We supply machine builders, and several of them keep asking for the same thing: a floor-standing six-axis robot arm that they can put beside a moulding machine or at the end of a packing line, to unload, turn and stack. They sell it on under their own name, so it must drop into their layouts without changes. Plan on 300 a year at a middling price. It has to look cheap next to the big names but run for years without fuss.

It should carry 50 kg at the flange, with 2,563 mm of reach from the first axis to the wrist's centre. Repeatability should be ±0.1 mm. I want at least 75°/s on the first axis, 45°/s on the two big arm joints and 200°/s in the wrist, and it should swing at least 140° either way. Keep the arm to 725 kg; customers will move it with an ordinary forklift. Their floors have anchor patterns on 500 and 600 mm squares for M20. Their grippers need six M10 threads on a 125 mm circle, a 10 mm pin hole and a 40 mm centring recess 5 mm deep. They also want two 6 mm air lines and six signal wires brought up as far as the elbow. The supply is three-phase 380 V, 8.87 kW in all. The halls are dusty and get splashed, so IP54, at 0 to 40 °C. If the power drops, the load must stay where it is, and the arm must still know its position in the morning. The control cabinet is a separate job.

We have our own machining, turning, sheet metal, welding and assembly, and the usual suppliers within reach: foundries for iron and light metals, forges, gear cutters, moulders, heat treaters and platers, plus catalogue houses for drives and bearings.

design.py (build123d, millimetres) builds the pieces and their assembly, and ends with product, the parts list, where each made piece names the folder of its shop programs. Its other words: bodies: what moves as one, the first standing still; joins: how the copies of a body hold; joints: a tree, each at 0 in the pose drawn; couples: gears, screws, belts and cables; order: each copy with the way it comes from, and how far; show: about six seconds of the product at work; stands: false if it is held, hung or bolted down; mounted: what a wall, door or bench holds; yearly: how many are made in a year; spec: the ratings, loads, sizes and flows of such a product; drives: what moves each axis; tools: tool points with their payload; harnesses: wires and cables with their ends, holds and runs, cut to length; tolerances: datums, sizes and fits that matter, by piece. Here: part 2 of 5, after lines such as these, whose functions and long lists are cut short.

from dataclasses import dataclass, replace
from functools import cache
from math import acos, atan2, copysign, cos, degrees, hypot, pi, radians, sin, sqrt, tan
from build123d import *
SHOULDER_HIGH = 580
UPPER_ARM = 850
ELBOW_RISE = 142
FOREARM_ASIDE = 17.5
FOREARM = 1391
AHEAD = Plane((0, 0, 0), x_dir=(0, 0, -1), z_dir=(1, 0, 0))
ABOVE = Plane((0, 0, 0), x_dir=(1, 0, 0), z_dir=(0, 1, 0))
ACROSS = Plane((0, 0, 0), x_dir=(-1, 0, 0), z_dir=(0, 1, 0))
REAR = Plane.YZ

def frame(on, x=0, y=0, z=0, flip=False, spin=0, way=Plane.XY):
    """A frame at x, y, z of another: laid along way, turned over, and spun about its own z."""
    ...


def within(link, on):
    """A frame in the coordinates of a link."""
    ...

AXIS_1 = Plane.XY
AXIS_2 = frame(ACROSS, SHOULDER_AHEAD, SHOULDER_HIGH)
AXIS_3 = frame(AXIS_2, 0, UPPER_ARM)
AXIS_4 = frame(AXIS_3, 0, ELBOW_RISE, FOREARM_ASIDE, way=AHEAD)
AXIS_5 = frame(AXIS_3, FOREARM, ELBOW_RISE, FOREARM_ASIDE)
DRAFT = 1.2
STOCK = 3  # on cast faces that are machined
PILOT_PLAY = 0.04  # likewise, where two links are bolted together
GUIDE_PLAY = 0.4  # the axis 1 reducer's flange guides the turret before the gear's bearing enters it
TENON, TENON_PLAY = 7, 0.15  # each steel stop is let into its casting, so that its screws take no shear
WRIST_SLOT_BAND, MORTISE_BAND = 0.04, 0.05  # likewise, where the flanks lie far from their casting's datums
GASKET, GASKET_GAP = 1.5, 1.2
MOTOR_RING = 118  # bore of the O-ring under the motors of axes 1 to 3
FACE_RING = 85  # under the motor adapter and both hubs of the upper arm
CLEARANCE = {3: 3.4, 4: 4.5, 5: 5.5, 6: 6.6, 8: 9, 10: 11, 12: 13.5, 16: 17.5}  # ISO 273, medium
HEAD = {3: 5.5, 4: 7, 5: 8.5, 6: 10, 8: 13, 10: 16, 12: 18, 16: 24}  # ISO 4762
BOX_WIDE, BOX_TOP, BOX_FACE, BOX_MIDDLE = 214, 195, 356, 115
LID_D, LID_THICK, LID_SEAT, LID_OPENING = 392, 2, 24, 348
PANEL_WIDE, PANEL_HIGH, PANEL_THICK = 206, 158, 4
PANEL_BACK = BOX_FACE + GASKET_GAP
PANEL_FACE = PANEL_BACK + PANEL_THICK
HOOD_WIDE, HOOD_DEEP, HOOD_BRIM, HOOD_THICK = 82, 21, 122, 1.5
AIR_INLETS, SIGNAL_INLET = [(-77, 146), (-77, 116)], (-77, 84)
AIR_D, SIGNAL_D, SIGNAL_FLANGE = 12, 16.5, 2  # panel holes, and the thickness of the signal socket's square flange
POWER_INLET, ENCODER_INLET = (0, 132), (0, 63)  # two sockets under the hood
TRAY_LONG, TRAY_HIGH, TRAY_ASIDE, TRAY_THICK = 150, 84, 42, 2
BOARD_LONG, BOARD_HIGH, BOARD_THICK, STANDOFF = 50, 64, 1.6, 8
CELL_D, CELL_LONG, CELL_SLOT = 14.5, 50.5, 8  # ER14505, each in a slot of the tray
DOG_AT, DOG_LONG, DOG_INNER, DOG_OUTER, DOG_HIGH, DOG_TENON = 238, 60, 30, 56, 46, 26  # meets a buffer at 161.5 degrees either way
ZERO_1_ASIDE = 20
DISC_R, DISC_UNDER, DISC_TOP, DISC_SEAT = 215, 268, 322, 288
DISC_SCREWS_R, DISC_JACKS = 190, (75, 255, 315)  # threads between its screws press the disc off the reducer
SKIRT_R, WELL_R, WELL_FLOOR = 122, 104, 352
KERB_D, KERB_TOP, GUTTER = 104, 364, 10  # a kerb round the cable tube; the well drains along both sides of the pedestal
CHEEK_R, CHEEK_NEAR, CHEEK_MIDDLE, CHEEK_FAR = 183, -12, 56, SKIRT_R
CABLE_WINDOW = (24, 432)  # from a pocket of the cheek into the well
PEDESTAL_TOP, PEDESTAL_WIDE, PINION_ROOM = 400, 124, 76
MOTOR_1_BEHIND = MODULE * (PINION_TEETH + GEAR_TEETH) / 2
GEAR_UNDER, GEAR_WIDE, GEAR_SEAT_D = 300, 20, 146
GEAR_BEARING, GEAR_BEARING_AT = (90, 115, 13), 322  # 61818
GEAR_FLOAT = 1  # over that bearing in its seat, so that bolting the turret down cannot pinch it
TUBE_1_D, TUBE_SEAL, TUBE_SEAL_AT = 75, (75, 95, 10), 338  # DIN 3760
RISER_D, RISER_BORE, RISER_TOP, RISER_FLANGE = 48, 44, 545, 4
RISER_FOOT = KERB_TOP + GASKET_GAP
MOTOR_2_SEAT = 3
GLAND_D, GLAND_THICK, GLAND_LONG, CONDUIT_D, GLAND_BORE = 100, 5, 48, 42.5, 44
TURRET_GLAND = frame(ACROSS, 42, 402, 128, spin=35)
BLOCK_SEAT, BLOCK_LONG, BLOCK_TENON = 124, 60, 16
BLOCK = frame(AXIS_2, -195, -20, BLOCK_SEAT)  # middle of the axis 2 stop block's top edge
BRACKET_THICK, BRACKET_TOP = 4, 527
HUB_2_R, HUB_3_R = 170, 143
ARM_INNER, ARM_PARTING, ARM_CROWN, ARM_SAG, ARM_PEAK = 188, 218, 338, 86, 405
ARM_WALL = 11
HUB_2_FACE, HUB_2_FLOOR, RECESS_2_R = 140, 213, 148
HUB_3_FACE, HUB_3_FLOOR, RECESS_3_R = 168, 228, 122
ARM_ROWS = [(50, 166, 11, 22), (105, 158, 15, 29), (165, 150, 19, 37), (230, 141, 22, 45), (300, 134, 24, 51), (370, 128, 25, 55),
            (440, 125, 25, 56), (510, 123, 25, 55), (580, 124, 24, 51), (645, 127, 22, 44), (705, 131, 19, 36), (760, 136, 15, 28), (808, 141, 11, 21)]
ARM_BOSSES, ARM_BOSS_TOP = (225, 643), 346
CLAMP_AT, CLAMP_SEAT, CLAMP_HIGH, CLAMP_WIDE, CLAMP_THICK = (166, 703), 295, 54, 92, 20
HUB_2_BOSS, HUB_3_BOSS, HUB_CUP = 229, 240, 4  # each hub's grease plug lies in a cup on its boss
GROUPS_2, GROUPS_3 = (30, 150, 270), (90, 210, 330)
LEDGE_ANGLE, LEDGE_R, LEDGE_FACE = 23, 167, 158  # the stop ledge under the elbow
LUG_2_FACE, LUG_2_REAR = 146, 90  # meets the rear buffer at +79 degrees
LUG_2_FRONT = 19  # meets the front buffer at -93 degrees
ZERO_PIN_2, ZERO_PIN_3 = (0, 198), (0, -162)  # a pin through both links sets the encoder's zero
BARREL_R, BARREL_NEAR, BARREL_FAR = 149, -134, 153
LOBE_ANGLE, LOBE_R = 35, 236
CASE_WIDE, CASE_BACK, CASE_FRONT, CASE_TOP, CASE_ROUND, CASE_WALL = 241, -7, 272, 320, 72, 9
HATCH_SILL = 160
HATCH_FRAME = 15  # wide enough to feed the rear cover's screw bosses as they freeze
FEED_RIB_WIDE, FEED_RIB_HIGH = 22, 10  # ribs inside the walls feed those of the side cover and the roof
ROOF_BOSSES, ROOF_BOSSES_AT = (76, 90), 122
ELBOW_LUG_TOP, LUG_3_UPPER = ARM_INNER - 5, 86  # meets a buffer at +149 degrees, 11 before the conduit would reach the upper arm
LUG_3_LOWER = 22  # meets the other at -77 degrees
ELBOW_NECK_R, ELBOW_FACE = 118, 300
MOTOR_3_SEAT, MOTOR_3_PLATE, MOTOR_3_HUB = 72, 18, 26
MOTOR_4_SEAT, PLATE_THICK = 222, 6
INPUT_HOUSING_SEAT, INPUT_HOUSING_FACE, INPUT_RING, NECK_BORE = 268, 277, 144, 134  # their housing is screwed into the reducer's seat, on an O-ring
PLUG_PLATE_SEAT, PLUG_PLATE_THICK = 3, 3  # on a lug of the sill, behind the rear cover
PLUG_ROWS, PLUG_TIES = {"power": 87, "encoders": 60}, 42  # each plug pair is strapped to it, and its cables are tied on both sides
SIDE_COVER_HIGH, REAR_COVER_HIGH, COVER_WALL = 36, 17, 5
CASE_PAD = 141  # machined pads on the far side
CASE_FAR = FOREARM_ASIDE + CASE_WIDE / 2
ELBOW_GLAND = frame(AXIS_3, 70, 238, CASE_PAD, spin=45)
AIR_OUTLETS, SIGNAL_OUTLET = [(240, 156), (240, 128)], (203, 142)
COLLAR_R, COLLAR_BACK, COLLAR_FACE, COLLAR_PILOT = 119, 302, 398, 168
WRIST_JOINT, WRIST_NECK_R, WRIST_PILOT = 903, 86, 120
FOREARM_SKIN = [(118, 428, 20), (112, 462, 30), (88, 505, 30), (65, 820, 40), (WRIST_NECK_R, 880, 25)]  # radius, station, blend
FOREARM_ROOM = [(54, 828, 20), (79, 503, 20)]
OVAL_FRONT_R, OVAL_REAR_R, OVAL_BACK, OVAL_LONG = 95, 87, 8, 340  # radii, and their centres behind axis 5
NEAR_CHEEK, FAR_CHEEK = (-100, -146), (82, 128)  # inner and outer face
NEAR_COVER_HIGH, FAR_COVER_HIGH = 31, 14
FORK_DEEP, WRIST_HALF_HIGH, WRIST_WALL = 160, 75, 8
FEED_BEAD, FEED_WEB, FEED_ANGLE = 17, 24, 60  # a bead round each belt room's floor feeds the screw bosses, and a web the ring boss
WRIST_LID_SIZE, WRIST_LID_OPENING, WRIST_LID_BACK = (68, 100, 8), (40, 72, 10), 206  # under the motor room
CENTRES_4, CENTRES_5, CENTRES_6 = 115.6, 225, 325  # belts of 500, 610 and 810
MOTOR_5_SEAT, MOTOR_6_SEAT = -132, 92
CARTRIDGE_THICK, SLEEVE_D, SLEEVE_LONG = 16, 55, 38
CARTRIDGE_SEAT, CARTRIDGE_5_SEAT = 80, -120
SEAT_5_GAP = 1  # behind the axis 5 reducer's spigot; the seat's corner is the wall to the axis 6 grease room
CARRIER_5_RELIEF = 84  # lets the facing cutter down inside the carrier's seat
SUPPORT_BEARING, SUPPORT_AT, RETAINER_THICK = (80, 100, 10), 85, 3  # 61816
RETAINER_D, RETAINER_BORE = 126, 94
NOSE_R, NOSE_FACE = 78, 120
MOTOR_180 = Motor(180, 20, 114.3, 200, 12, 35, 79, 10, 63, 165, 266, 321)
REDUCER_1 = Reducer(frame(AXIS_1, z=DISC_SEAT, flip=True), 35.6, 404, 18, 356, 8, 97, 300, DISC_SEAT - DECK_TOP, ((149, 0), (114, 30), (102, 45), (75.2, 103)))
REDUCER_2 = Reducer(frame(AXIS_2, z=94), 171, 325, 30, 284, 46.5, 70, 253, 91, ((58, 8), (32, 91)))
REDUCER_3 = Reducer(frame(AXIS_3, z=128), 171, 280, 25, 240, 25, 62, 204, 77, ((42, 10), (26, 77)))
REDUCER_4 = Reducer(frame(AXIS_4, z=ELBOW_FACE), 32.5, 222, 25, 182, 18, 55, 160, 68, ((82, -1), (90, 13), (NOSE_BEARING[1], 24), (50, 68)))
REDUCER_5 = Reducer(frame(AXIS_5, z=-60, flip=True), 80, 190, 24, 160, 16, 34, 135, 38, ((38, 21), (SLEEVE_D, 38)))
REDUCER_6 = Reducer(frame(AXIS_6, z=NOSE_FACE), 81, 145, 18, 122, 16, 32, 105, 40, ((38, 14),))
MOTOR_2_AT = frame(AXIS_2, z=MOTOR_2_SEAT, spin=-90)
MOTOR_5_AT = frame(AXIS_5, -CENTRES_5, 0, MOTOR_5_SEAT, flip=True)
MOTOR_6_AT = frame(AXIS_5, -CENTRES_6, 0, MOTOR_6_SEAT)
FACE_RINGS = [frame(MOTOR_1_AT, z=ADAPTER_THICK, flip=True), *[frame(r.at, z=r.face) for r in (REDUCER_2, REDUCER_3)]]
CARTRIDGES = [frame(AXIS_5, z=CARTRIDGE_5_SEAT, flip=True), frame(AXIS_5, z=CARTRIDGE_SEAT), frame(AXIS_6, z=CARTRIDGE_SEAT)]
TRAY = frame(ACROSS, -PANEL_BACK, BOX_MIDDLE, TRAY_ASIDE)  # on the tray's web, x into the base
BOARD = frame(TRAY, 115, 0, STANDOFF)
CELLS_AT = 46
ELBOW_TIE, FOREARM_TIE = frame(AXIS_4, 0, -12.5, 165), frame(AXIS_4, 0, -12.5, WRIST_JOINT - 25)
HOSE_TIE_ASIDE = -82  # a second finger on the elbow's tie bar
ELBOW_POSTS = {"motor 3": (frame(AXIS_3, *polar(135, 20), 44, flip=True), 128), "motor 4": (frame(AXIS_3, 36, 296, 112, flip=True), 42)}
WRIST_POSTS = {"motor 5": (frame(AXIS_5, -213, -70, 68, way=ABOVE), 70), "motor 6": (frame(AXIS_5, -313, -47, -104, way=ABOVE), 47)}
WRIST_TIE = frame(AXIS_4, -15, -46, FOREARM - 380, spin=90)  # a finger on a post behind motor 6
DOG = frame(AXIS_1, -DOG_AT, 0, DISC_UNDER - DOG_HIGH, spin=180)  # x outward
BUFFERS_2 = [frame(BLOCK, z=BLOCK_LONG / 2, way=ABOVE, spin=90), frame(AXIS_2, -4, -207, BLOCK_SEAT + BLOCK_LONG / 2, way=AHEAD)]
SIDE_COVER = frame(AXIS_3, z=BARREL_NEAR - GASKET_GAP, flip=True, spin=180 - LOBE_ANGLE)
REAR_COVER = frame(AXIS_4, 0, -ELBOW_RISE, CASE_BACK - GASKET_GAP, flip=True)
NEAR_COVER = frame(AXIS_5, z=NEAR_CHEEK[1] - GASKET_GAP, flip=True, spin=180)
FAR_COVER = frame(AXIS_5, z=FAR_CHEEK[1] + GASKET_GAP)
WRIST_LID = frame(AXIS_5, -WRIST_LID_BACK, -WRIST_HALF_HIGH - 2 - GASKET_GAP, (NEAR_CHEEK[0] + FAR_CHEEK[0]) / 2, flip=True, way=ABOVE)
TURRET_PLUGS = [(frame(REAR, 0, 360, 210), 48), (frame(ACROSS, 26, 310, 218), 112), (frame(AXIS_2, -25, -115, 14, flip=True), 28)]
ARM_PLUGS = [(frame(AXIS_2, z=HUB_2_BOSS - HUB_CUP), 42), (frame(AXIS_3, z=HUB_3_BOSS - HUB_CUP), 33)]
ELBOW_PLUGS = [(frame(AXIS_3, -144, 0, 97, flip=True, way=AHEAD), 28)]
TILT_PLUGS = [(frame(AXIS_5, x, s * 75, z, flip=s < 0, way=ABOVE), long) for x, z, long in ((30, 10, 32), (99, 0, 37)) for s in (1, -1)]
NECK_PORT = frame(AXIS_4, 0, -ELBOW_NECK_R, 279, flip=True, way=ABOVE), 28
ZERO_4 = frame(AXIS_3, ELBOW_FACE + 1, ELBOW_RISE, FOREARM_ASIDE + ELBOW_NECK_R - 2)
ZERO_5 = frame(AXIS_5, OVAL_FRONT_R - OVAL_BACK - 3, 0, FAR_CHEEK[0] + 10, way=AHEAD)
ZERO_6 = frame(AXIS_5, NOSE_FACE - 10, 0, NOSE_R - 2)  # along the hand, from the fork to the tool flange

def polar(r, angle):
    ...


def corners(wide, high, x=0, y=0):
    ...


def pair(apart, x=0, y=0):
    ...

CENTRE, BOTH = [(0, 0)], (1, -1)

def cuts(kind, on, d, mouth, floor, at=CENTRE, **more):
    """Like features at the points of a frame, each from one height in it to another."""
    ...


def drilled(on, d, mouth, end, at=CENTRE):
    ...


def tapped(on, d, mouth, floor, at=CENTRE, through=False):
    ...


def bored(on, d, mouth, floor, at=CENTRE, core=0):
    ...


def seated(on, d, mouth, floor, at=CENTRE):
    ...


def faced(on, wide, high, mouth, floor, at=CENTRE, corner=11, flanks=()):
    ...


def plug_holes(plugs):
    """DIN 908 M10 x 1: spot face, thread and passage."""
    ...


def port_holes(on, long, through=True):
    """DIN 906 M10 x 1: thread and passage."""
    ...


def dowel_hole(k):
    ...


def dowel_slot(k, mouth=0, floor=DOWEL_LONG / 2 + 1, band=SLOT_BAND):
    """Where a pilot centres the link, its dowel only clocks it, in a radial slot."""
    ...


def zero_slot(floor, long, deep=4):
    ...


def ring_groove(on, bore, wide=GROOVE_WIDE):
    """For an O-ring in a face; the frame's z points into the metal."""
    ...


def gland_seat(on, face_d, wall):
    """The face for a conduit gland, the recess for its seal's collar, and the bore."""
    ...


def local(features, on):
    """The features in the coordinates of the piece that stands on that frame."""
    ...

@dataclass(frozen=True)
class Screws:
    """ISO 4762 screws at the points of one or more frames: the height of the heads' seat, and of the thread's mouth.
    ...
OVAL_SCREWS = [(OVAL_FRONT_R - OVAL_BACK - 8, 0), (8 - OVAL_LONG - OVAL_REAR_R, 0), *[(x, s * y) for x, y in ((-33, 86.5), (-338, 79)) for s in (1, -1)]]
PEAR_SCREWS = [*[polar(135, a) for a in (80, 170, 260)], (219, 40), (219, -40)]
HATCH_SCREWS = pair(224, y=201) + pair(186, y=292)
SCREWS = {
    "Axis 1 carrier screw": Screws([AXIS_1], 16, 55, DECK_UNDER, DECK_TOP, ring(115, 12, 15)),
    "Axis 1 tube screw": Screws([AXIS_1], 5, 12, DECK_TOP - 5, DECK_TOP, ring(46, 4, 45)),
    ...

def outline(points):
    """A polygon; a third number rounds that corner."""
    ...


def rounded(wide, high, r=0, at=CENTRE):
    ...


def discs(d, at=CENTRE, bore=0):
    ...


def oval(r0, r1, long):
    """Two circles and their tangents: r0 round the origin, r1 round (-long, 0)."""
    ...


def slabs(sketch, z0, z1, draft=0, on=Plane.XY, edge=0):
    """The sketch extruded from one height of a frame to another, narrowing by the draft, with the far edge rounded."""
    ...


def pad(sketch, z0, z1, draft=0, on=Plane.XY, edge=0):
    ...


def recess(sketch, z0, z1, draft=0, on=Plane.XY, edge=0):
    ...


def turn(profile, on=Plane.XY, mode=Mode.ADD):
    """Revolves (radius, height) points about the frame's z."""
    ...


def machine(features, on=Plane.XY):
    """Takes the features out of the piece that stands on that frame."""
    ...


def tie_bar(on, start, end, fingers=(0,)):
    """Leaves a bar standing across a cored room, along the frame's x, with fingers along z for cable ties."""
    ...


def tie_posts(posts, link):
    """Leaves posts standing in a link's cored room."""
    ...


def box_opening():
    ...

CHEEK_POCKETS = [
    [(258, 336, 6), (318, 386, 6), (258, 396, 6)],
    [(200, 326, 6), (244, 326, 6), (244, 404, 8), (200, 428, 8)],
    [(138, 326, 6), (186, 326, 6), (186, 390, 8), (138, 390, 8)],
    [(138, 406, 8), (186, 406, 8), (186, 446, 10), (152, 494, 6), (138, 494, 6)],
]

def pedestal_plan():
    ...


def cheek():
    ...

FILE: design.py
@cache
def turret_skin():
    under = DISC_UNDER - STOCK
    with BuildPart() as turret:
        add(cheek())
        recess(discs(322), -60, 14, 3, AXIS_2, edge=8)
        pad(rounded(212, 212, 26), 16, MOTOR_2_SEAT - STOCK, 5, AXIS_2)
        fillet(turret.faces().filter_by(Axis.Y).filter_by_position(Axis.Y, 13, 15)[0].inner_wires()[0].edges(), 7)
        for points in CHEEK_POCKETS:
            recess(outline(points), -70, CHEEK_MIDDLE - 11, DRAFT, ACROSS)
            recess(outline(points), CHEEK_FAR + 1, CHEEK_MIDDLE + 11, DRAFT, ACROSS)
        turn([(0, under), (DISC_R, under), (DISC_R, DISC_TOP, 4), (0, DISC_TOP)])
        with BuildPart():  # the dome over the gear, with its blend to the skirt
            turn([(0, DISC_TOP - 2), (170, DISC_TOP - 2), (163, 342, 14), (130, 344, 10), (116, 364), (0, 364)])
            recess(rounded(200, 160, at=[(-236, 50)]), DISC_TOP - 5, 400)
        pad(rounded(88, 2 * DISC_R + 12, 6), under, DISC_TOP - 1)
        pad(outline([(-188, -38, 14), (-188, 0), (-160, 0), (-160, 118), (-268, 118, 14), (-268, -38, 14)]), under, DISC_TOP + 3)  # the cheek's foot, over the dog
        pad(pedestal_plan(), DISC_TOP - 2, PEDESTAL_TOP + STOCK)
        for end in (CHEEK_MIDDLE - 20, CHEEK_MIDDLE + 20):  # boss for a lifting eye
            pad(outline([(-177, 40), (-120, 40), (-120, 118), (-177, 118, 4)]), CHEEK_MIDDLE, end, 3, AXIS_2)
        pad(outline([(-19, 170), (19, 170), (11, 212, 10), (-11, 212, 10)]), 84, CHEEK_FAR - 8, on=AXIS_2)  # lug for the zero pin
        pad(discs(GLAND_D + 4), -30, STOCK, on=TURRET_GLAND)
        pad(rounded(46, 68, 6, [(0, -33)]), -8, STOCK, on=BLOCK)
        pad(outline([(-86, -228, 4), (-1, -228), (-1, -186), (-76, -186, 4)]), 96, BLOCK_SEAT + BLOCK_LONG, on=AXIS_2)  # front stop
    return turret.part


@cache
def turret_room():
    """The grease rooms of axes 1 and 2, and the cable well."""
    flange, spigot = REDUCER_1.flange_d / 2 - STOCK, REDUCER_1.spigot_d / 2 - STOCK
    top = GEAR_UNDER + GEAR_WIDE + 5
    with BuildPart() as room:
        turn([(0, DISC_UNDER - 10), (flange, DISC_UNDER - 10), (flange, DISC_SEAT - STOCK), (spigot, DISC_SEAT - STOCK), (spigot, 299), (112, 299),
              (112, top, 4), (36, top), (36, KERB_TOP + 8), (0, KERB_TOP + 8)])
        pad(discs(PINION_ROOM + 6, [(MOTOR_1_BEHIND, 0)]), 290, PEDESTAL_TOP - 14)
        pad(discs(PINION_ROOM - 2 * STOCK, [(MOTOR_1_BEHIND, 0)]), 380, PEDESTAL_TOP + 10)
        with BuildPart():
            pad(Rot(0, 0, -26) * oval(WELL_R, 56, 82), 690, WELL_FLOOR, edge=6)
            pad(rounded(188, 188, 20, [(MOTOR_1_BEHIND, 0)]), PEDESTAL_TOP - 4, 460)
            pad(rounded(66, PEDESTAL_WIDE + 2 * GUTTER, 3, [(95, 0)]), WELL_FLOOR - 1, WELL_FLOOR + 18)
            recess(discs(KERB_D), WELL_FLOOR - 2, KERB_TOP + STOCK)
            recess(rounded(200, PEDESTAL_WIDE, 14, [(160, 0)]), DISC_TOP, PEDESTAL_TOP + STOCK)
        pad(discs(17), 0, 8, on=TURRET_PLUGS[0][0])
        pad(discs(32, [CABLE_WINDOW]), -150, -90, on=REAR)
        flange, spigot = REDUCER_2.flange_d / 2 - STOCK, REDUCER_2.spigot_d / 2 - STOCK
        turn([(0, -105), (54, -105), (54, -54), (spigot, -54, 10), (spigot, STOCK), (flange, STOCK), (flange, 36), (0, 36)], REDUCER_2.at)
    return room.part


TURRET_CUTS = [
    *bored(AXIS_1, 2 * DISC_R + 24, DISC_UNDER - 5, DISC_UNDER), *faced(AXIS_1, 100, 180, DISC_UNDER - 5, DISC_UNDER, [(-232, 40)]),
    *bored(AXIS_1, REDUCER_1.flange_d + GUIDE_PLAY, DISC_UNDER, DISC_SEAT), *seated(AXIS_1, REDUCER_1.spigot_d, DISC_SEAT, DISC_SEAT + 10),
    *seated(AXIS_1, GEAR_BEARING[1], GEAR_UNDER + GEAR_WIDE + 5, GEAR_BEARING_AT + GEAR_BEARING[2] + GEAR_FLOAT),
    *bored(AXIS_1, 105, GEAR_BEARING_AT + GEAR_BEARING[2] + GEAR_FLOAT, TUBE_SEAL_AT - 1),
    *seated(AXIS_1, TUBE_SEAL[1], TUBE_SEAL_AT - 1, TUBE_SEAL_AT + TUBE_SEAL[2]), *bored(AXIS_1, TUBE_1_D + 3, TUBE_SEAL_AT + TUBE_SEAL[2], KERB_TOP + 1),
    *bored(AXIS_1, KERB_D + 4, KERB_TOP + 5, KERB_TOP), *zero_slot(frame(AXIS_1, DISC_R + 1, ZERO_1_ASIDE, DISC_UNDER + 8, flip=True), 14, 8),
    *faced(DOG, DOG_LONG + 28, DOG_TENON + TENON_PLAY, DOG_HIGH, SCREWS["Dog screw"].joint, corner=6, flanks=BOTH),
    *faced(BLOCK, 56, BLOCK_TENON + TENON_PLAY, 0, -TENON - 0.5, [(0, -BLOCK_TENON / 2)], corner=5, flanks=BOTH),
    *faced(AXIS_1, 166, PEDESTAL_WIDE + 8, PEDESTAL_TOP + 5, PEDESTAL_TOP, [(139, 0)], corner=16),
    *seated(AXIS_1, PINION_ROOM, PEDESTAL_TOP, PEDESTAL_TOP - 16, [(MOTOR_1_BEHIND, 0)]),
    *faced(MOTOR_2_AT, 216, 216, -5, 0, corner=26), *seated(MOTOR_2_AT, MOTOR_180.pilot, 0, 39), *ring_groove(MOTOR_2_AT, MOTOR_RING),
    *bored(REDUCER_2.at, REDUCER_2.flange_d + 2, 32, 0), *seated(REDUCER_2.at, REDUCER_2.spigot_d, 0, -REDUCER_2.spigot - 2),
    *gland_seat(TURRET_GLAND, GLAND_D + 6, 44), *faced(BLOCK, 56, 80, 5, 0, [(0, -33)]),
    *faced(BUFFERS_2[1], 66, 54, 5, 0, [(-2, 0)], corner=5),
    *drilled(AXIS_2, 8, CHEEK_FAR - 8, 84, [ZERO_PIN_2]), *tapped(AXIS_1, 12, SHOULDER_HIGH + 118, SHOULDER_HIGH + 100, [(-154, CHEEK_MIDDLE)]),
    *SCREWS["Turret screw"].holes(sunk=7), *plug_holes(TURRET_PLUGS),
    *tapped(AXIS_1, 10, DISC_TOP, DISC_SEAT, [polar(DISC_SCREWS_R, a) for a in DISC_JACKS], through=True),
    *SCREWS["Large motor screw"].only(1).threads(), *SCREWS["Gland screw"].only(0).threads(), *SCREWS["Axis 2 buffer screw"].only(1).threads(),
    *[c for name in ("Dog screw", "Riser screw", "Adapter screw", "Axis 2 block screw", "Axis 2 case screw") for c in SCREWS[name].threads()],
]


def make_turret():
    with BuildPart() as turret:
        add(turret_skin())
        add(turret_room(), mode=Mode.SUBTRACT)
        machine(TURRET_CUTS)
    return turret.part


# ---------------------------------------------------------------- upper arm
def crown(y):
    """The bowed outer face at that height."""
    return ARM_CROWN - ARM_SAG * ((y - ARM_PEAK) / (ARM_PEAK + HUB_2_R)) ** 2


def arm_section(y, half, inner_r, outer_r, inner, outer):
    low, high = (half - tan(radians(1.5)) * abs(z - ARM_PARTING) for z in (inner, outer))
    section = outline([(-low, inner, inner_r), (low, inner, inner_r), (half, ARM_PARTING), (high, outer, outer_r), (-high, outer, outer_r), (-half, ARM_PARTING)])
    return (Plane.XZ.offset(-y) * section).wire()


def hub_sections(y, radius, way):
    """Sections that close the arm round a hub."""
    spots = [polar(radius, angle) for angle in (0, 14, 28, 42, 56, 70, 82)]
    return [arm_section(y + way * along, half, 8, 15, ARM_INNER, crown(y + way * along)) for half, along in spots][::way]


def bow_tie(y):
    half = [(52, -27, 12), (52, 27, 12), (26, 27, 12), (0, 11, 12), (-26, 27, 12)]
    return outline([(s * a, y + s * b, r) for s in (1, -1) for a, b, r in half])


def sector(r0, r1, middle, half, y=0):
    wedge = outline([(0, 0), polar(2 * r1, middle - half), polar(2 * r1, middle + half)])
    return Pos(0, y) * (discs(2 * r1, bore=2 * r0) & wedge)


@cache
def arm_skin():
    waist = [arm_section(*row, ARM_INNER, crown(row[0])) for row in ARM_ROWS]
    with BuildPart() as arm:
        add(Solid.make_loft(hub_sections(0, HUB_2_R, -1) + waist + hub_sections(UPPER_ARM, HUB_3_R, 1)))
        pad(discs(2 * HUB_2_R - 5), ARM_INNER + 14, HUB_2_FACE - STOCK, DRAFT)
        pad(discs(2 * HUB_3_R - 5, [(0, UPPER_ARM)]), ARM_INNER + 14, HUB_3_FACE - STOCK, DRAFT)
        pad(sector(150, 220, LUG_2_REAR, 10.5), ARM_INNER + 3, LUG_2_FACE, 3)
        for end in (LUG_2_FACE, ARM_PARTING + 4):
            pad(sector(152, 220, LUG_2_FRONT, 10.5), ARM_PARTING, end, DRAFT)
        pad(sector(130, LEDGE_R + 20, 270, LEDGE_ANGLE + 1.5, UPPER_ARM), ARM_INNER + 3, LEDGE_FACE, 3)
        for y in ARM_BOSSES:
            pad(bow_tie(y), crown(y) - 9, ARM_BOSS_TOP + STOCK, 4)
    return arm.part


def hub_recess(y, radius, floor, boss_top, groups):
    """A hub's open cup, with three ribs and a boss between the screw groups."""
    with BuildPart() as cup:
        pad(discs(2 * radius), ARM_CROWN + 10, floor + STOCK, edge=5)
        recess(discs(0.58 * radius), floor, boss_top + STOCK, 8)
        for angle in groups:
            recess(Rot(0, 0, angle + 60) * rounded(radius, 18, at=[(radius / 2 + 10, 0)]), floor, boss_top - 3, 8)
    return Pos(0, y) * cup.part


@cache
def arm_room():
    rows = [(y, half - ARM_WALL - 14 * (k in (0, len(ARM_ROWS) - 1)), max(r0 - ARM_WALL, 6), r1 - ARM_WALL) for k, (y, half, r0, r1) in enumerate(ARM_ROWS)]
    with BuildPart() as room:
        add(Solid.make_loft([arm_section(*row, ARM_INNER + ARM_WALL, crown(row[0]) - ARM_WALL) for row in rows]))
        recess(discs(2 * RECESS_2_R + 16), 0, HUB_2_FLOOR + 12)
        recess(discs(2 * RECESS_3_R + 22, [(0, UPPER_ARM)]), 0, HUB_3_FLOOR + 11)
        recess(rounded(CLAMP_WIDE + 8, 50, 8, [(0, CLAMP_AT[0] - 9), (0, CLAMP_AT[1] + 9)]), CLAMP_SEAT, ARM_CROWN)  # pads for the conduit clamps
        add(hub_recess(0, RECESS_2_R, HUB_2_FLOOR, HUB_2_BOSS, GROUPS_2))
        add(hub_recess(UPPER_ARM, RECESS_3_R, HUB_3_FLOOR, HUB_3_BOSS, GROUPS_3))
    return room.part


def hub_cuts(on, reducer, radius, face, floor, groups, seat):
    """The recess for the reducer's nose, the seat of its carrier, and the seats of the three kidney plates."""
    mouth = face - on.to_local_coords(reducer.at.origin).Z
    return [*bored(on, 2 * radius + 6, face - 12, face), *bored(reducer.at, reducer.spigot_d + 5, mouth, reducer.face - 8),
            *seated(reducer.at, reducer.carrier_d, reducer.face - 8, reducer.face),
            *[c for angle in groups for c in faced(frame(on, spin=angle), *seat[1:], floor + 5, floor, [(seat[0], 0)], corner=24)]]


@cache
def arm_hollows():
    """The cast recesses on the inner side of both hubs."""
    with BuildPart() as hollows:
        for reducer in (REDUCER_2, REDUCER_3):
            nose, carrier, floor = reducer.spigot_d / 2 - 1, reducer.carrier_d / 2 - STOCK, reducer.face - STOCK
            turn([(0, 20), (nose, 20), (nose - 2, floor - 8), (carrier, floor - 8), (carrier - 1, floor), (0, floor)], within(AXIS_2, reducer.at))
    return hollows.part


ARM_CUTS = [
    *hub_cuts(AXIS_2, REDUCER_2, HUB_2_R, HUB_2_FACE, HUB_2_FLOOR, GROUPS_2, (98, 60, 156)),
    *hub_cuts(AXIS_3, REDUCER_3, HUB_3_R, HUB_3_FACE, HUB_3_FLOOR, GROUPS_3, (78, 58, 130)),
    *bored(AXIS_2, 90, HUB_2_BOSS + 6, HUB_2_BOSS), *bored(AXIS_2, 64, HUB_2_BOSS, HUB_2_BOSS - HUB_CUP),
    *bored(AXIS_3, 76, HUB_3_BOSS + 6, HUB_3_BOSS), *bored(AXIS_3, 52, HUB_3_BOSS, HUB_3_BOSS - HUB_CUP), *plug_holes(ARM_PLUGS),
    *faced(AXIS_2, 116, 64, ARM_BOSS_TOP + 5, ARM_BOSS_TOP, [(0, y) for y in ARM_BOSSES]),
    *tapped(AXIS_2, 8, ARM_BOSS_TOP, ARM_BOSS_TOP - 14, [p for y in ARM_BOSSES for p in pair(70, y=y)]),
    *cuts("drill", AXIS_2, 8, LUG_2_FACE, LUG_2_FACE + 20, [ZERO_PIN_2]), *cuts("drill", AXIS_3, 8, LEDGE_FACE, LEDGE_FACE + 20, [ZERO_PIN_3]),
    *[c for on in FACE_RINGS[1:] for c in ring_groove(on, FACE_RING)],
    *[c for hub in ("Lower", "Upper") for size in ("large", "small") for c in SCREWS[f"{hub} hub {size} screw"].holes()],
    *replace(SCREWS["Clamp screw"], joint=CLAMP_SEAT).holes(sunk=16, wide=3), *SCREWS["Axis 3 buffer screw"].threads(),
    *[c for s in (1, -1) for c in faced(frame(AXIS_3, spin=s * LEDGE_ANGLE), 24, 58, LEDGE_FACE - 2, ARM_INNER - 1, [(s * 12, -LEDGE_R - 5)], corner=5.5)],
]


def make_upper_arm():
    with BuildPart() as arm:
        add(arm_skin())
        add(arm_hollows(), mode=Mode.SUBTRACT)
        add(arm_room(), mode=Mode.SUBTRACT)
        machine(ARM_CUTS, AXIS_2)
    return arm.part


# ---------------------------------------------------------------- elbow
ELBOW_NECK = frame(Plane.XY, 0, ELBOW_RISE, FOREARM_ASIDE, way=AHEAD)
ELBOW_BACK = frame(Plane.XY, 0, 0, FOREARM_ASIDE, way=AHEAD)


def pear(inset=0):
    """The barrel with its lobe along x."""
    lobe = outline([(60, inset - 122), (LOBE_R - inset, 0.7 * inset - 56, 36 - inset), (LOBE_R - inset, 56 - 0.7 * inset, 36 - inset), (60, 122 - inset)])
    with BuildSketch() as sketch:
        Circle(BARREL_R - inset)
        add(lobe)
        fillet([v for v in sketch.vertices() if 60 < v.X < 140], 30 + inset)
    return sketch.sketch


def hatch(inset=0):
    """The elbow case's rear face."""
    half, top, sill = CASE_WIDE / 2 - inset, CASE_TOP - inset - 1, HATCH_SILL + inset
    return outline([(-half, sill, 8), (half, sill, 8), (half, top, CASE_ROUND - inset), (-half, top, CASE_ROUND - inset)])


def opening(shape, screws, boss):
    """A cover's opening, drawn in round the bosses of its screws."""
    with BuildSketch() as sketch:
        add(shape)
        add(discs(boss, screws), mode=Mode.SUBTRACT)
    return sketch.sketch


def elbow_case(inset=0):
    """The box on the barrel, with round shoulders and a sloping chin; its outside has draft both ways from the parting."""
    swell = 0 if inset else 2  # at the parting, so that the draft doesn't thin the wall
    back, front, top = CASE_BACK - STOCK - 2 + 2.4 * inset, CASE_FRONT - inset + swell, CASE_TOP - inset + swell / 2
    side = outline([(back, 0), (78, 1.2 * (inset - swell) - 122), (front, 8 + 0.55 * (inset - swell), 20), (front, top), (back, top)])
    with BuildPart() as case:
        pad(side, FOREARM_ASIDE, CASE_FAR - inset, DRAFT * (not inset))
        fillet(case.edges().filter_by(Axis.X).sort_by(Axis.Z)[-1], CASE_ROUND - inset)
        fillet(case.edges().filter_by(Axis.Y).group_by(Axis.Z)[-1].sort_by(Axis.X)[-1], 6 if inset else 11)
        mirror(about=Plane.XY.offset(FOREARM_ASIDE))
    return case.part


@cache
def elbow_skin():
    with BuildPart() as elbow:
        add(elbow_case())
        pad(Rot(0, 0, LOBE_ANGLE) * pear(), FOREARM_ASIDE, BARREL_NEAR - STOCK, DRAFT)
        pad(discs(2 * BARREL_R), FOREARM_ASIDE, BARREL_FAR + STOCK, DRAFT)
        pad(discs(2 * ELBOW_NECK_R), CASE_FRONT - 14, ELBOW_FACE + STOCK, on=ELBOW_NECK)
        pad(discs(GLAND_D + 8, [(70, 238)]), 95, CASE_PAD + STOCK, 2)
        pad(rounded(76, 62, 14, [(222, 142)]), 125, CASE_PAD + STOCK, 3)
        for angle in (LUG_3_LOWER, LUG_3_UPPER):
            pad(sector(BARREL_R + 1, 184, angle, 6), 125, ELBOW_LUG_TOP, 2)
        pad(sector(160, 174, (LUG_3_LOWER + LUG_3_UPPER) / 2, (LUG_3_UPPER - LUG_3_LOWER) / 2), 125, ELBOW_LUG_TOP - 8, 2)  # a web braces them
        pad(outline([(17, -135), (-17, -135), (-11, -174, 9), (11, -174, 9)]), 100, 148)  # lug for the zero pin
        pad(discs(26, corners(*ROOF_BOSSES, ROOF_BOSSES_AT, -FOREARM_ASIDE)), CASE_TOP - 7, CASE_TOP + 6, 8, ABOVE)
    return elbow.part


@cache
def elbow_room():
    ledge, side = MOTOR_3_SEAT - 30, within(AXIS_3, SIDE_COVER)
    bosses = [side.from_local_coords(screw) for screw in PEAR_SCREWS]
    flange, spigot = REDUCER_3.flange_d / 2 - STOCK, REDUCER_3.spigot_d / 2 - STOCK
    with BuildPart() as room:
        add(elbow_case(CASE_WALL))
        recess(discs(2 * BARREL_R - 10), ledge, BARREL_FAR)
        recess(discs(18, HATCH_SCREWS), 0, 16, on=ELBOW_BACK)  # keeps their threads blind
        recess(rounded(26, 58, 8, pair(120, y=CENTRES_4 - 22)), MOTOR_4_SEAT - STOCK, CASE_FRONT, on=ELBOW_NECK)  # seats of the axis 4 motor plate
        for x, y in SCREWS["Input housing screw"].at:  # their bosses run out into the neck's ring
            recess(rounded(32, 20, 9, [(6, 0)]), CASE_FRONT, INPUT_HOUSING_SEAT - 16, on=frame(ELBOW_NECK, x, y, spin=degrees(atan2(y, x))), edge=3)
        pad(discs(2 * BARREL_R - 24), BARREL_NEAR + 22, ledge)
        pad(opening(pear(14), PEAR_SCREWS, 22), 11, -62, on=side)
        recess(discs(FEED_RIB_WIDE, [(p.X, p.Y) for p in bosses[:3]]), BARREL_NEAR, ledge + 1)  # from the motor's ledge
        for p in bosses[3:]:  # from the neck
            way = Vector(CASE_FRONT - p.X, ELBOW_RISE - p.Y)
            rib = Plane((p.X, p.Y, CASE_FAR - CASE_WIDE + CASE_WALL), x_dir=way, z_dir=(0, 0, 1))
            recess(rounded(way.length, FEED_RIB_WIDE - 2, at=[(way.length / 2, 0)]), -1, FEED_RIB_HIGH, on=rib, edge=3)
        turn([(0, ledge - 5), (90, ledge - 5), (90, MOTOR_3_SEAT + STOCK), (spigot, MOTOR_3_SEAT + STOCK), (spigot, 131), (flange, 131), (flange, 165), (0, 165)])
        pad(discs(REDUCER_4.spigot_d - 2 * STOCK), INPUT_HOUSING_SEAT + STOCK, ELBOW_FACE + 12, on=ELBOW_NECK)
        pad(discs(NECK_BORE), CASE_FRONT - 20, ELBOW_FACE, on=ELBOW_NECK)
        pad(opening(hatch(HATCH_FRAME), HATCH_SCREWS, 22), CASE_BACK - 14, 30, on=ELBOW_BACK)
        long = ROOF_BOSSES_AT + (ROOF_BOSSES[0] + FEED_RIB_WIDE) / 2  # from the hatch's frame
        ribs = rounded(long, FEED_RIB_WIDE, 6, [(long / 2, s * ROOF_BOSSES[1] / 2 - FOREARM_ASIDE) for s in BOTH])
        recess(ribs, CASE_TOP - CASE_WALL + 1, CASE_TOP - HATCH_FRAME, on=ABOVE)
        recess(rounded(60, 28, 8, [(0, 33)]), PLUG_PLATE_SEAT - STOCK, PLUG_PLATE_SEAT + 15, on=ELBOW_NECK)
        tie_bar(within(AXIS_3, ELBOW_TIE), -130, 9, (0, HOSE_TIE_ASIDE))
        tie_posts(ELBOW_POSTS, AXIS_3)
    return room.part


ELBOW_TOP = frame(AXIS_3, ROOF_BOSSES_AT, CASE_TOP + 6, FOREARM_ASIDE, way=ABOVE)
LEDGE_RELIEFS = cuts("drill", Plane.XY, 14, MOTOR_3_SEAT, MOTOR_3_SEAT - 6, SCREWS["Axis 3 plate screw"].at)
ZERO_4_SLOT = zero_slot(ZERO_4, 36)
ELBOW_INNER_THREADS = SCREWS["Input housing screw"].threads() + SCREWS["Plug plate screw"].threads()
ELBOW_CUTS = [
    *bored(AXIS_3, 2 * BARREL_R - 1, BARREL_FAR + 5, BARREL_FAR), *bored(REDUCER_3.at, REDUCER_3.flange_d + 1, REDUCER_3.flange, 0),
    *seated(AXIS_3, REDUCER_3.spigot_d, 128, MOTOR_3_SEAT),
    *gland_seat(ELBOW_GLAND, GLAND_D + 10, 18), *faced(AXIS_3, 84, 70, CASE_PAD + 5, CASE_PAD, [(222, 142)]),
    *cuts("tap", AXIS_3, AIR_D, CASE_PAD, 127, AIR_OUTLETS, pitch=1, through=True), *drilled(AXIS_3, SIGNAL_D, CASE_PAD, 127, [SIGNAL_OUTLET]),
    *SCREWS["Signal socket screw"].only(1).threads(), *port_holes(*NECK_PORT),
    *faced(SIDE_COVER, 400, 310, 4, -GASKET_GAP, [(44, 0)]),
    *faced(REAR_COVER, 270, 180, 7, -GASKET_GAP, [(0, HATCH_SILL + 86)]),
    *bored(AXIS_4, 2 * ELBOW_NECK_R + 6, ELBOW_FACE + 5, ELBOW_FACE), *seated(AXIS_4, REDUCER_4.spigot_d, ELBOW_FACE, INPUT_HOUSING_SEAT),
    *faced(AXIS_4, 34, 66, MOTOR_4_SEAT - 5, MOTOR_4_SEAT, pair(120, y=CENTRES_4 - 22)),
    *faced(AXIS_4, 80, 22, CASE_BACK - 1, PLUG_PLATE_SEAT, [(0, 42)], corner=8),
    *tapped(ELBOW_TOP, 6, 0, -8, corners(*ROOF_BOSSES)), *tapped(AXIS_3, 5, CASE_FAR, CASE_FAR - 6, [(4, 226)]),
    *cuts("counterbore", AXIS_3, 11, CASE_FAR + 1, CASE_FAR - 1, SCREWS["Blanking screw"].at),
    *tapped(AXIS_3, 5, CASE_FAR - 1, CASE_FAR - CASE_WALL, SCREWS["Blanking screw"].at, through=True),
    *drilled(AXIS_3, 8, 148, 100, [ZERO_PIN_3]), *plug_holes(ELBOW_PLUGS), *SCREWS["Gland screw"].only(1).threads(through=26),
    *SCREWS["Axis 3 plate screw"].threads(through=30), *SCREWS["Axis 4 case screw"].threads(through=ELBOW_FACE - CASE_FRONT + CASE_WALL),
    *[c for name in ("Axis 3 case screw", "Side cover screw", "Rear cover screw", "Axis 4 plate screw") for c in SCREWS[name].threads()],
]


def make_elbow_housing():
    with BuildPart() as elbow:
        add(elbow_skin())
        add(elbow_room(), mode=Mode.SUBTRACT)
        machine(local(ELBOW_CUTS + ZERO_4_SLOT + ELBOW_INNER_THREADS, AXIS_3) + LEDGE_RELIEFS)
    return elbow.part


# ---------------------------------------------------------------- forearm
FOREARM_BOSS = frame(Plane.XY, 0, 86, 665, way=ABOVE)

@cache
def forearm_skin():
    back, front = COLLAR_FACE - STOCK, WRIST_JOINT + STOCK
    with BuildPart() as forearm:
        turn([(0, back), (FOREARM_SKIN[0][0], back), *FOREARM_SKIN, (WRIST_NECK_R, front), (0, front)])
        pad(rounded(66, 38, 19), -22, STOCK, 8, FOREARM_BOSS)
    return forearm.part


@cache
def forearm_room():
    back, front = COLLAR_FACE - 12, WRIST_JOINT + 12
    with BuildPart() as room:
        turn([(0, front), (FOREARM_ROOM[0][0], front), *FOREARM_ROOM, (FOREARM_ROOM[-1][0], back), (0, back)])
        tie_bar(within(AXIS_4, FOREARM_TIE), -60, 60)
    return room.part


def scallops(screws, long):
    """Room for the heads of a ring of screws, milled from the side."""
    features, wide, way = [], HEAD[screws.d] + (3 if screws.d == 8 else 4), copysign(1, screws.head - screws.joint)
    for x, y in screws.at:
        on = Plane(AXIS_4.location * Plane((x, y, screws.head), x_dir=(0, 0, way), z_dir=(x, y, 0)).location)
        features += faced(on, screws.d + 2, wide + 4, 16, -wide / 2, [(screws.d / 2 + 1, 0)], corner=3) + cuts("flute", on, wide, 16, -wide / 2, [(wide / 2 + 1, 0)], size=(long,))
    return features + drilled(AXIS_4, CLEARANCE[screws.d], screws.joint, screws.head, screws.at)


FOREARM_PAD = Plane(AXIS_4.location * FOREARM_BOSS.location)
FOREARM_CUTS = [
    *bored(AXIS_4, 244, COLLAR_FACE - 5, COLLAR_FACE), *seated(AXIS_4, COLLAR_PILOT, COLLAR_FACE, COLLAR_FACE + 7),
    *bored(AXIS_4, 180, WRIST_JOINT + 5, WRIST_JOINT), *seated(AXIS_4, WRIST_PILOT, WRIST_JOINT, WRIST_JOINT - 7),
    *faced(FOREARM_PAD, 76, 46, 5, 0), *tapped(FOREARM_PAD, 6, 0, -9, pair(28)), *dowel_slot(1), *dowel_hole(2),
    *scallops(SCREWS["Forearm screw"], 36), *scallops(SCREWS["Wrist screw"], 54),
]


def make_forearm():
    with BuildPart() as forearm:
        add(forearm_skin())
        add(forearm_room(), mode=Mode.SUBTRACT)
        machine(FOREARM_CUTS, AXIS_4)
    return forearm.part


# ---------------------------------------------------------------- wrist
WRIST_BACK = WRIST_JOINT - FOREARM
WRIST_BOSSES_AT, WRIST_RIBS_AT = -335, -245  # on the motor room's roof
WRIST_TOP = frame(AXIS_5, WRIST_BOSSES_AT, WRIST_HALF_HIGH + 6, way=ABOVE)


def wrist_oval(inset=0):
    return Pos(-OVAL_BACK, 0) * oval(OVAL_FRONT_R - inset, OVAL_REAR_R - inset, OVAL_LONG - OVAL_BACK)


def wrist_box(inset=0):
    """The motor room between the cheeks, which narrows toward the neck."""
    front, back = -FORK_DEEP - inset, inset - 402
    near, far = (-NEAR_CHEEK[0] - 2, 4 - FAR_CHEEK[0]) if inset else (-NEAR_CHEEK[0] + 18, -FAR_CHEEK[0] - 18)
    plan = outline([(front, far, 14), (front, near, 14), (back + 50, near, 20), (back, 58 - inset, 20), (back, inset - 58, 20), (back + 26, far, 20)])
    with BuildPart() as box:
        for s in (1, -1):
            pad(plan, 0, s * (WRIST_HALF_HIGH - inset), DRAFT, ABOVE, edge=12 - inset)
    return box.part


def wrist_cheek(inner, outer):
    """An oval dish whose inner face has draft up and down from the parting."""
    way = copysign(1, outer)
    dish, = slabs(wrist_oval(), way * 10, inner - outer, edge=8)
    upper, = slabs(rounded(1000, 200, at=[(0, 100)]), outer + way * STOCK, 0)
    half = (Pos(0, 0, outer) * Rot(way * DRAFT, 0, 0) * dish) & upper
    return [half, half.mirror(Plane.XZ)]


@cache
def wrist_skin():
    with BuildPart() as wrist:
        add(wrist_box())
        add(wrist_cheek(*NEAR_CHEEK) + wrist_cheek(*FAR_CHEEK))
        pad(discs(REDUCER_5.carrier_d + 1, bore=CARRIER_5_RELIEF), NEAR_CHEEK[0] - 3, NEAR_CHEEK[0] + 2 + STOCK)
        for angle in (48, -48):  # crossed ribs on the motor room's roof
            pad(Pos(WRIST_RIBS_AT, 9) * Rot(0, 0, angle) * rounded(190, 12, 6), WRIST_HALF_HIGH - 1, WRIST_HALF_HIGH + 3, 20, ABOVE)
        pad(rounded(*[size + 2 for size in WRIST_LID_SIZE]), -8, STOCK - GASKET_GAP, 3, within(AXIS_5, WRIST_LID))
        turn([(0, WRIST_BACK - 8), (WRIST_PILOT / 2 + STOCK, WRIST_BACK - 8), (WRIST_PILOT / 2 + STOCK, WRIST_BACK - STOCK), (WRIST_NECK_R, WRIST_BACK - STOCK),
              (WRIST_NECK_R, WRIST_BACK + 52, 40), (71, WRIST_BACK + 92, 20), (70, WRIST_BACK + 125), (0, WRIST_BACK + 125)], AHEAD)
        pad(discs(24, pair(50, WRIST_BOSSES_AT)), WRIST_HALF_HIGH - 3, WRIST_HALF_HIGH + 6, 8, ABOVE)
    return wrist.part


def cheek_openings():
    """In each cheek a window for a motor and the other's plugs, and the cored bore on axis 5."""
    windows = [slabs(rounded(long, 88, 8, [(46 - CENTRES_5 - long / 2, 0)]), 0, face)[0] for long, face in ((176, NEAR_CHEEK[1]), (192, FAR_CHEEK[1]))]
    return windows + slabs(discs(SLEEVE_D - 2 * STOCK), NEAR_CHEEK[1], NEAR_CHEEK[0] + 15) + slabs(discs(88), FAR_CHEEK[0] - 10, FAR_CHEEK[1])


@cache
def wrist_room():
    """The belt rooms in both cheeks, the motor room and the cable way."""
    belt_room, bead = opening(wrist_oval(9), OVAL_SCREWS, 17), wrist_oval() - wrist_oval(FEED_BEAD - 2)
    web = rounded(30, 12, at=[(70, 0)]) + Rot(0, 0, FEED_ANGLE) * rounded(36, FEED_WEB, at=[(72, 0)])
    with BuildPart() as room:
        pad(belt_room, NEAR_CHEEK[1] - 12, NEAR_CHEEK[0] - 10)
        pad(belt_room, FAR_CHEEK[1] + 12, FAR_CHEEK[0] + 7)
        recess(bead, NEAR_CHEEK[0], NEAR_CHEEK[0] - FEED_BEAD)
        recess(bead, FAR_CHEEK[0], FAR_CHEEK[0] + FEED_BEAD - 1)
        recess(discs(132) + web, NEAR_CHEEK[0], CARTRIDGE_5_SEAT - STOCK)
        recess(discs(130) + web, FAR_CHEEK[0], SUPPORT_AT + SUPPORT_BEARING[2] + STOCK)
        recess(rounded(84, 124, 8, [(-CENTRES_5, 0)]), NEAR_CHEEK[0], MOTOR_5_SEAT - STOCK)
        recess(rounded(84, 124, 8, [(-CENTRES_6, 0)]), FAR_CHEEK[0], MOTOR_6_SEAT + STOCK)
        add(wrist_box(WRIST_WALL))
        add(cheek_openings())
        turn([(0, WRIST_BACK - 16), (50, WRIST_BACK - 16), (50, WRIST_BACK + 15), (61, WRIST_BACK + 45), (61, WRIST_BACK + 115), (0, WRIST_BACK + 115)], AHEAD)
        rib = rounded(FEED_BEAD, FAR_CHEEK[0] - NEAR_CHEEK[0], at=[(-WRIST_LID_BACK - (WRIST_LID_OPENING[0] + FEED_BEAD) / 2 - 1, -(FAR_CHEEK[0] + NEAR_CHEEK[0]) / 2)])
        recess(rib, WRIST_WALL / 2 - WRIST_HALF_HIGH, WRIST_WALL + 5 - WRIST_HALF_HIGH, on=ABOVE)  # from both cheeks, it feeds the lid's pad
        pad(rounded(*WRIST_LID_OPENING), -15, 8, on=within(AXIS_5, WRIST_LID))
        tie_bar(within(AXIS_5, WRIST_TIE), -24, 8)
        tie_posts(WRIST_POSTS, AXIS_5)
    return room.part


CARRIER_5_FACE = bored(REDUCER_5.at, REDUCER_5.carrier_d + 3, REDUCER_5.face - STOCK - 1, REDUCER_5.face)
WRIST_CUTS = [
    *faced(NEAR_COVER, 540, 220, 4, -GASKET_GAP, [(-160, 0)]), *faced(FAR_COVER, 540, 220, 4, -GASKET_GAP, [(-160, 0)]),
    *bored(CARTRIDGES[0], 138, 5, 0), *seated(CARTRIDGES[0], SLEEVE_D, 0, -27),
    *faced(MOTOR_5_AT, 94, 130, 5, 0), *faced(MOTOR_6_AT, 94, 130, 5, 0),
    *bored(AXIS_5, 136, SUPPORT_AT + 15, SUPPORT_AT + SUPPORT_BEARING[2]), *seated(AXIS_5, SUPPORT_BEARING[1], SUPPORT_AT + SUPPORT_BEARING[2], SUPPORT_AT),
    *bored(AXIS_5, RETAINER_BORE, SUPPORT_AT, FAR_CHEEK[0] - 1),
    *zero_slot(ZERO_5, 28), *dowel_slot(3, 22, -1, WRIST_SLOT_BAND),
    *bored(AXIS_4, 134, WRIST_JOINT - 10, WRIST_JOINT - 5), *bored(AXIS_4, 180, WRIST_JOINT - 5, WRIST_JOINT, core=WRIST_PILOT - PILOT_PLAY),
    *dowel_slot(2, band=WRIST_SLOT_BAND), *tapped(WRIST_TOP, 5, 0, -8, pair(50)),
    *SCREWS["Axis 5 carrier screw"].holes(), *SCREWS["Cartridge screw"].only(0).threads(), *SCREWS["Retainer screw"].only(0).threads(through=13),
    *SCREWS["Wrist plate screw"].only(0).threads(), *SCREWS["Wrist plate screw"].only(1).threads(through=16),
    *SCREWS["Wrist screw"].threads(), *SCREWS["Wrist cover screw"].threads(),
    *faced(WRIST_LID, *[size + 12 for size in WRIST_LID_SIZE[:2]], 4, -GASKET_GAP), *SCREWS["Wrist lid screw"].threads(through=WRIST_WALL + 7),
]


def make_wrist_body():
    with BuildPart() as wrist:
        add(wrist_skin())
        add(wrist_room(), mode=Mode.SUBTRACT)
        machine(WRIST_CUTS + CARRIER_5_FACE, AXIS_5)
    return wrist.part


@cache
def tilt_skin():
    drum = REDUCER_5.flange_d / 2
    with BuildPart() as tilt:
        turn([(0, -20), (NOSE_R, -20, 30), (NOSE_R, NOSE_FACE + STOCK), (0, NOSE_FACE + STOCK)], AHEAD)
        recess(discs(2 * drum - 2), -63, -90)
        turn([(0, -63), (drum, -63), (drum, -34, 10), (72, -12, 15), (70, 52, 25), (44, CARTRIDGE_SEAT + STOCK), (0, CARTRIDGE_SEAT + STOCK)])
    return tilt.part


@cache
def tilt_room():
    """The grease room of the mitre gears and the axis 5 reducer."""
    sleeve = SLEEVE_D / 2 - STOCK
    with BuildPart() as room:
        turn([(0, -72), (77, -72), (77, -45), (60, -40), (58, 58, 22), (sleeve, 58), (sleeve, 92), (0, 92)])
        turn([(0, 30), (52, 30), (52, 58, 8), (sleeve, 58), (sleeve, 83), (38, 83), (38, 105), (58, 105), (58, 132), (0, 132)], AHEAD)
    return room.part


TILT_CUTS = [
    *bored(REDUCER_5.at, REDUCER_5.flange_d + 3, 20, 0), *seated(REDUCER_5.at, REDUCER_5.spigot_d, 0, -REDUCER_5.spigot - SEAT_5_GAP),
    *bored(CARTRIDGES[1], 104, 5, 0), *seated(CARTRIDGES[1], SLEEVE_D, 0, -24),
    *bored(REDUCER_6.at, 2 * NOSE_R + 6, 5, 0), *seated(REDUCER_6.at, REDUCER_6.spigot_d, 0, -REDUCER_6.spigot - 2),
    *bored(CARTRIDGES[2], SUPPORT_BEARING[0] + 2, 22, 0), *seated(CARTRIDGES[2], SLEEVE_D, 0, -24), *plug_holes(TILT_PLUGS), *zero_slot(ZERO_6, 60),
    *SCREWS["Cartridge screw"].only(1).threads(), *SCREWS["Cartridge screw"].only(2).threads(),
    *SCREWS["Axis 5 case screw"].threads(), *SCREWS["Axis 6 case screw"].threads(),
]


def make_tilt_housing():
    with BuildPart() as tilt:
        add(tilt_skin())
        add(tilt_room(), mode=Mode.SUBTRACT)
        machine(TILT_CUTS, AXIS_5)
    return tilt.part


# ---------------------------------------------------------------- covers and gaskets
@dataclass(frozen=True)
class Cover:
    """A cast dish with its rim on z = 0 and its screws in notches."""
    at: Plane
    shape: object
    inset: float
    rim: float
    high: float
    slope: float
    screws: Screws
    boss: float

    @property
    def cuts(self):
        box = self.shape().bounding_box()
        return faced(self.at, box.size.X + 20, box.size.Y + 20, -5, 0, [(box.center().X, box.center().Y)]) + self.screws.holes(sunk=self.high, wide=self.boss - 15)

    def skin(self):
        with BuildPart() as dish:
            pad(self.shape(self.inset), -STOCK, 7, 2)
            pad(self.shape(self.inset + 1), 7, self.high, self.slope, edge=4)
        return dish.part

    def room(self):
        with BuildPart() as room:
            pad(self.shape(self.inset + self.rim - 1), -STOCK - 1, 7)
            pad(self.shape(self.inset + self.rim - 1), 7, self.high - COVER_WALL, self.slope)
            recess(discs(self.boss + 0.1 * self.high, self.screws.at), self.high, -STOCK - 1, 2)
        return room.part

    def make(self):
        with BuildPart() as cover:
            add(self.skin())
            add(self.room(), mode=Mode.SUBTRACT)
            machine(self.cuts, self.at)
        return cover.part

    def gasket(self):
        with BuildPart() as gasket:
            pad(self.shape(self.inset + 0.5), 0, GASKET)
            recess(opening(self.shape(self.inset + self.rim), self.screws.at, self.boss - 3), 0, GASKET)
            recess(discs(CLEARANCE[self.screws.d], self.screws.at), 0, GASKET)
        return gasket.part


COVERS = {
    "side": Cover(SIDE_COVER, pear, 3, 12, SIDE_COVER_HIGH, 24, SCREWS["Side cover screw"], 27),
    "rear": Cover(REAR_COVER, hatch, 0, 12, REAR_COVER_HIGH, 8, SCREWS["Rear cover screw"], 25),
    "near": Cover(NEAR_COVER, wrist_oval, 0, 9, NEAR_COVER_HIGH, 26, SCREWS["Wrist cover screw"].only(0), 21),
    "far": Cover(FAR_COVER, wrist_oval, 0, 9, FAR_COVER_HIGH, 8, SCREWS["Wrist cover screw"].only(1), 24),
}


def make_elbow_side_cover():
    return COVERS["side"].make()


def make_elbow_rear_cover():
    return COVERS["rear"].make()


def make_deep_wrist_cover():
    return COVERS["near"].make()


def make_flat_wrist_cover():
    return COVERS["far"].make()


def make_side_gasket():
    return COVERS["side"].gasket()


def make_rear_gasket():
    return COVERS["rear"].gasket()


def make_wrist_gasket():
    return COVERS["far"].gasket()


# ---------------------------------------------------------------- sheet pieces
PANEL = frame(REAR, 0, BOX_MIDDLE, PANEL_BACK)
HOOD = frame(PANEL, z=PANEL_THICK)
HOOD_HIGH, HOOD_LIP, HOOD_LIP_WIDE = 154, 20, 75
SOCKET_CUT_OUT = (35, 86)  # bulkhead housing of size 16 B, with screws on 32 x 103
ENCODER_CUT_OUT = (58, 12)  # D-sub shell of size 4 in a sealing frame
TRAY_FOOT = 22
BRACKET = frame(ACROSS, -34, PEDESTAL_TOP, -MOTOR_180.square / 2 - BRACKET_THICK)  # at the foot of its bend
BRACKET_ARM, BRACKET_ARM_HIGH, BRACKET_TIE = 132, 20, 34
TIE_SLOT, TIE_SLOTS_APART = (6, 10, 1), 24


def bent(points, thick):
    """The section of a strip that lies to the left of a path with square turns; the inner radius is one thickness."""
    path = [Vector(p) for p in points]
    ways = [(b - a).normalized() for a, b in zip(path, path[1:])]
    right, left = [], []
    for k, p in enumerate(path):
        a, b = ways[max(k - 1, 0)], ways[min(k, len(ways) - 1)]
        turning = round(a.cross(b).Z)
        q = p + (a + b * abs(turning)).rotate(Axis.Z, 90) * thick
        right.append((p.X, p.Y, *[thick * (1.5 + turning / 2)] * abs(turning)))
        left.append((q.X, q.Y, *[thick * (1.5 - turning / 2)] * abs(turning)))
    return outline(right + left[::-1])


def plate(shape, thick, *holes, features=()):
    with BuildPart() as part:
        pad(shape, 0, thick)
        for hole in holes:
            recess(hole, 0, thick)
        machine(features)
    return part.part


def screw_holes(name, y=0):
    return Pos(0, y) * discs(CLEARANCE[SCREWS[name].d], SCREWS[name].at)


def make_bottom_lid():
    return plate(discs(LID_D), LID_THICK, screw_holes("Lid screw"))


def make_lid_gasket():
    return plate(discs(LID_D, bore=LID_OPENING), GASKET, screw_holes("Lid screw"))


def make_wrist_lid():
    return plate(rounded(*WRIST_LID_SIZE), LID_THICK, screw_holes("Wrist lid screw"))


def make_wrist_lid_gasket():
    return plate(rounded(*WRIST_LID_SIZE), GASKET, rounded(*WRIST_LID_OPENING), screw_holes("Wrist lid screw"))


def make_riser_flange():
    return plate(discs(KERB_D, bore=RISER_D + 0.4), RISER_FLANGE, screw_holes("Riser screw"))


def make_riser_tube():
    return plate(discs(RISER_D, bore=RISER_BORE), RISER_TOP - RISER_FOOT)


def make_riser_gasket():
    return plate(discs(KERB_D, bore=TUBE_1_D + 3), GASKET, screw_holes("Riser screw"))


def make_plug_plate():
    half = [(30, 32, 4), (52, 44, 4), (52, 102, 4)]
    slots = [(x, y + s * 8) for x in (-PLUG_TIES, 0, PLUG_TIES) for y in PLUG_ROWS.values() for s in BOTH]
    return plate(outline(half + [(-x, *rest) for x, *rest in half[::-1]]), PLUG_PLATE_THICK, rounded(7, 3, 1, slots), screw_holes("Plug plate screw"))


PANEL_CUTS = local([
    *SCREWS["Socket screw"].threads(PANEL_THICK), *tapped(REAR, 4, PANEL_FACE, PANEL_BACK, SCREWS["Tray screw"].at, through=True),
    *cuts("tap", REAR, AIR_D, PANEL_FACE, PANEL_BACK, AIR_INLETS, pitch=1, through=True),
    *SCREWS["Signal socket screw"].only(0).threads(PANEL_THICK), *SCREWS["Panel earth screw"].threads(PANEL_THICK),
    *SCREWS["Encoder socket screw"].threads(PANEL_THICK)], PANEL)


def make_connector_panel():
    openings = [rounded(*SOCKET_CUT_OUT, 2, [POWER_INLET]), rounded(*ENCODER_CUT_OUT, 2, [ENCODER_INLET]), discs(SIGNAL_D, [SIGNAL_INLET]),
                screw_holes("Panel screw"), screw_holes("Hood screw")]
    return plate(rounded(PANEL_WIDE, PANEL_HIGH, 7), PANEL_THICK, *[Pos(0, -BOX_MIDDLE) * hole for hole in openings], features=PANEL_CUTS)


def make_panel_gasket():
    return plate(rounded(PANEL_WIDE, PANEL_HIGH, 7), GASKET, Pos(0, -BOX_MIDDLE) * box_opening(), screw_holes("Panel screw", -BOX_MIDDLE),
                 screw_holes("Hood screw", -BOX_MIDDLE))


def make_socket_hood():
    """Guards the main socket in transport, and comes off when the cabinet's cable is plugged in."""
    inside, brim, roof, end = HOOD_WIDE / 2 - HOOD_THICK, HOOD_BRIM / 2, HOOD_DEEP - HOOD_THICK, HOOD_HIGH / 2 + HOOD_THICK
    with BuildPart() as hood:
        pad(bent([(-brim, 0), (-inside, 0), (-inside, roof), (inside, roof), (inside, 0), (brim, 0)], HOOD_THICK), -HOOD_HIGH / 2, HOOD_HIGH / 2, on=Plane.XZ)
        lips = bent([(-end, HOOD_DEEP - HOOD_LIP), (-end, roof), (end, roof), (end, HOOD_DEEP - HOOD_LIP)], HOOD_THICK)
        pad(lips, -HOOD_LIP_WIDE / 2, HOOD_LIP_WIDE / 2, on=Plane.YZ)
        recess(screw_holes("Hood screw", -BOX_MIDDLE), 0, HOOD_THICK)
    return hood.part


STANDOFF_D = 4.2
CELL_PLACES = pair(CELL_D + 2, CELLS_AT)
TRAY_CUTS = local([*drilled(TRAY, STANDOFF_D, 0, -TRAY_THICK, SCREWS["Cell clamp screw"].at),
                   *drilled(BOARD, STANDOFF_D, -STANDOFF, -STANDOFF - TRAY_THICK, SCREWS["Board screw"].at)], TRAY)


def cell_slots():
    """Cradles that keep clear of the cells' terminals."""
    return rounded(CELL_SLOT, CELL_LONG + 6, 1, CELL_PLACES)


def make_battery_tray():
    with BuildPart() as tray:
        pad(bent([(TRAY_LONG, 0), (0, 0), (0, -TRAY_FOOT)], TRAY_THICK), -TRAY_HIGH / 2, TRAY_HIGH / 2, on=Plane.XZ)
        recess(cell_slots(), 0, -TRAY_THICK)
        machine(TRAY_CUTS + local(SCREWS["Tray screw"].holes(), TRAY))
    return tray.part
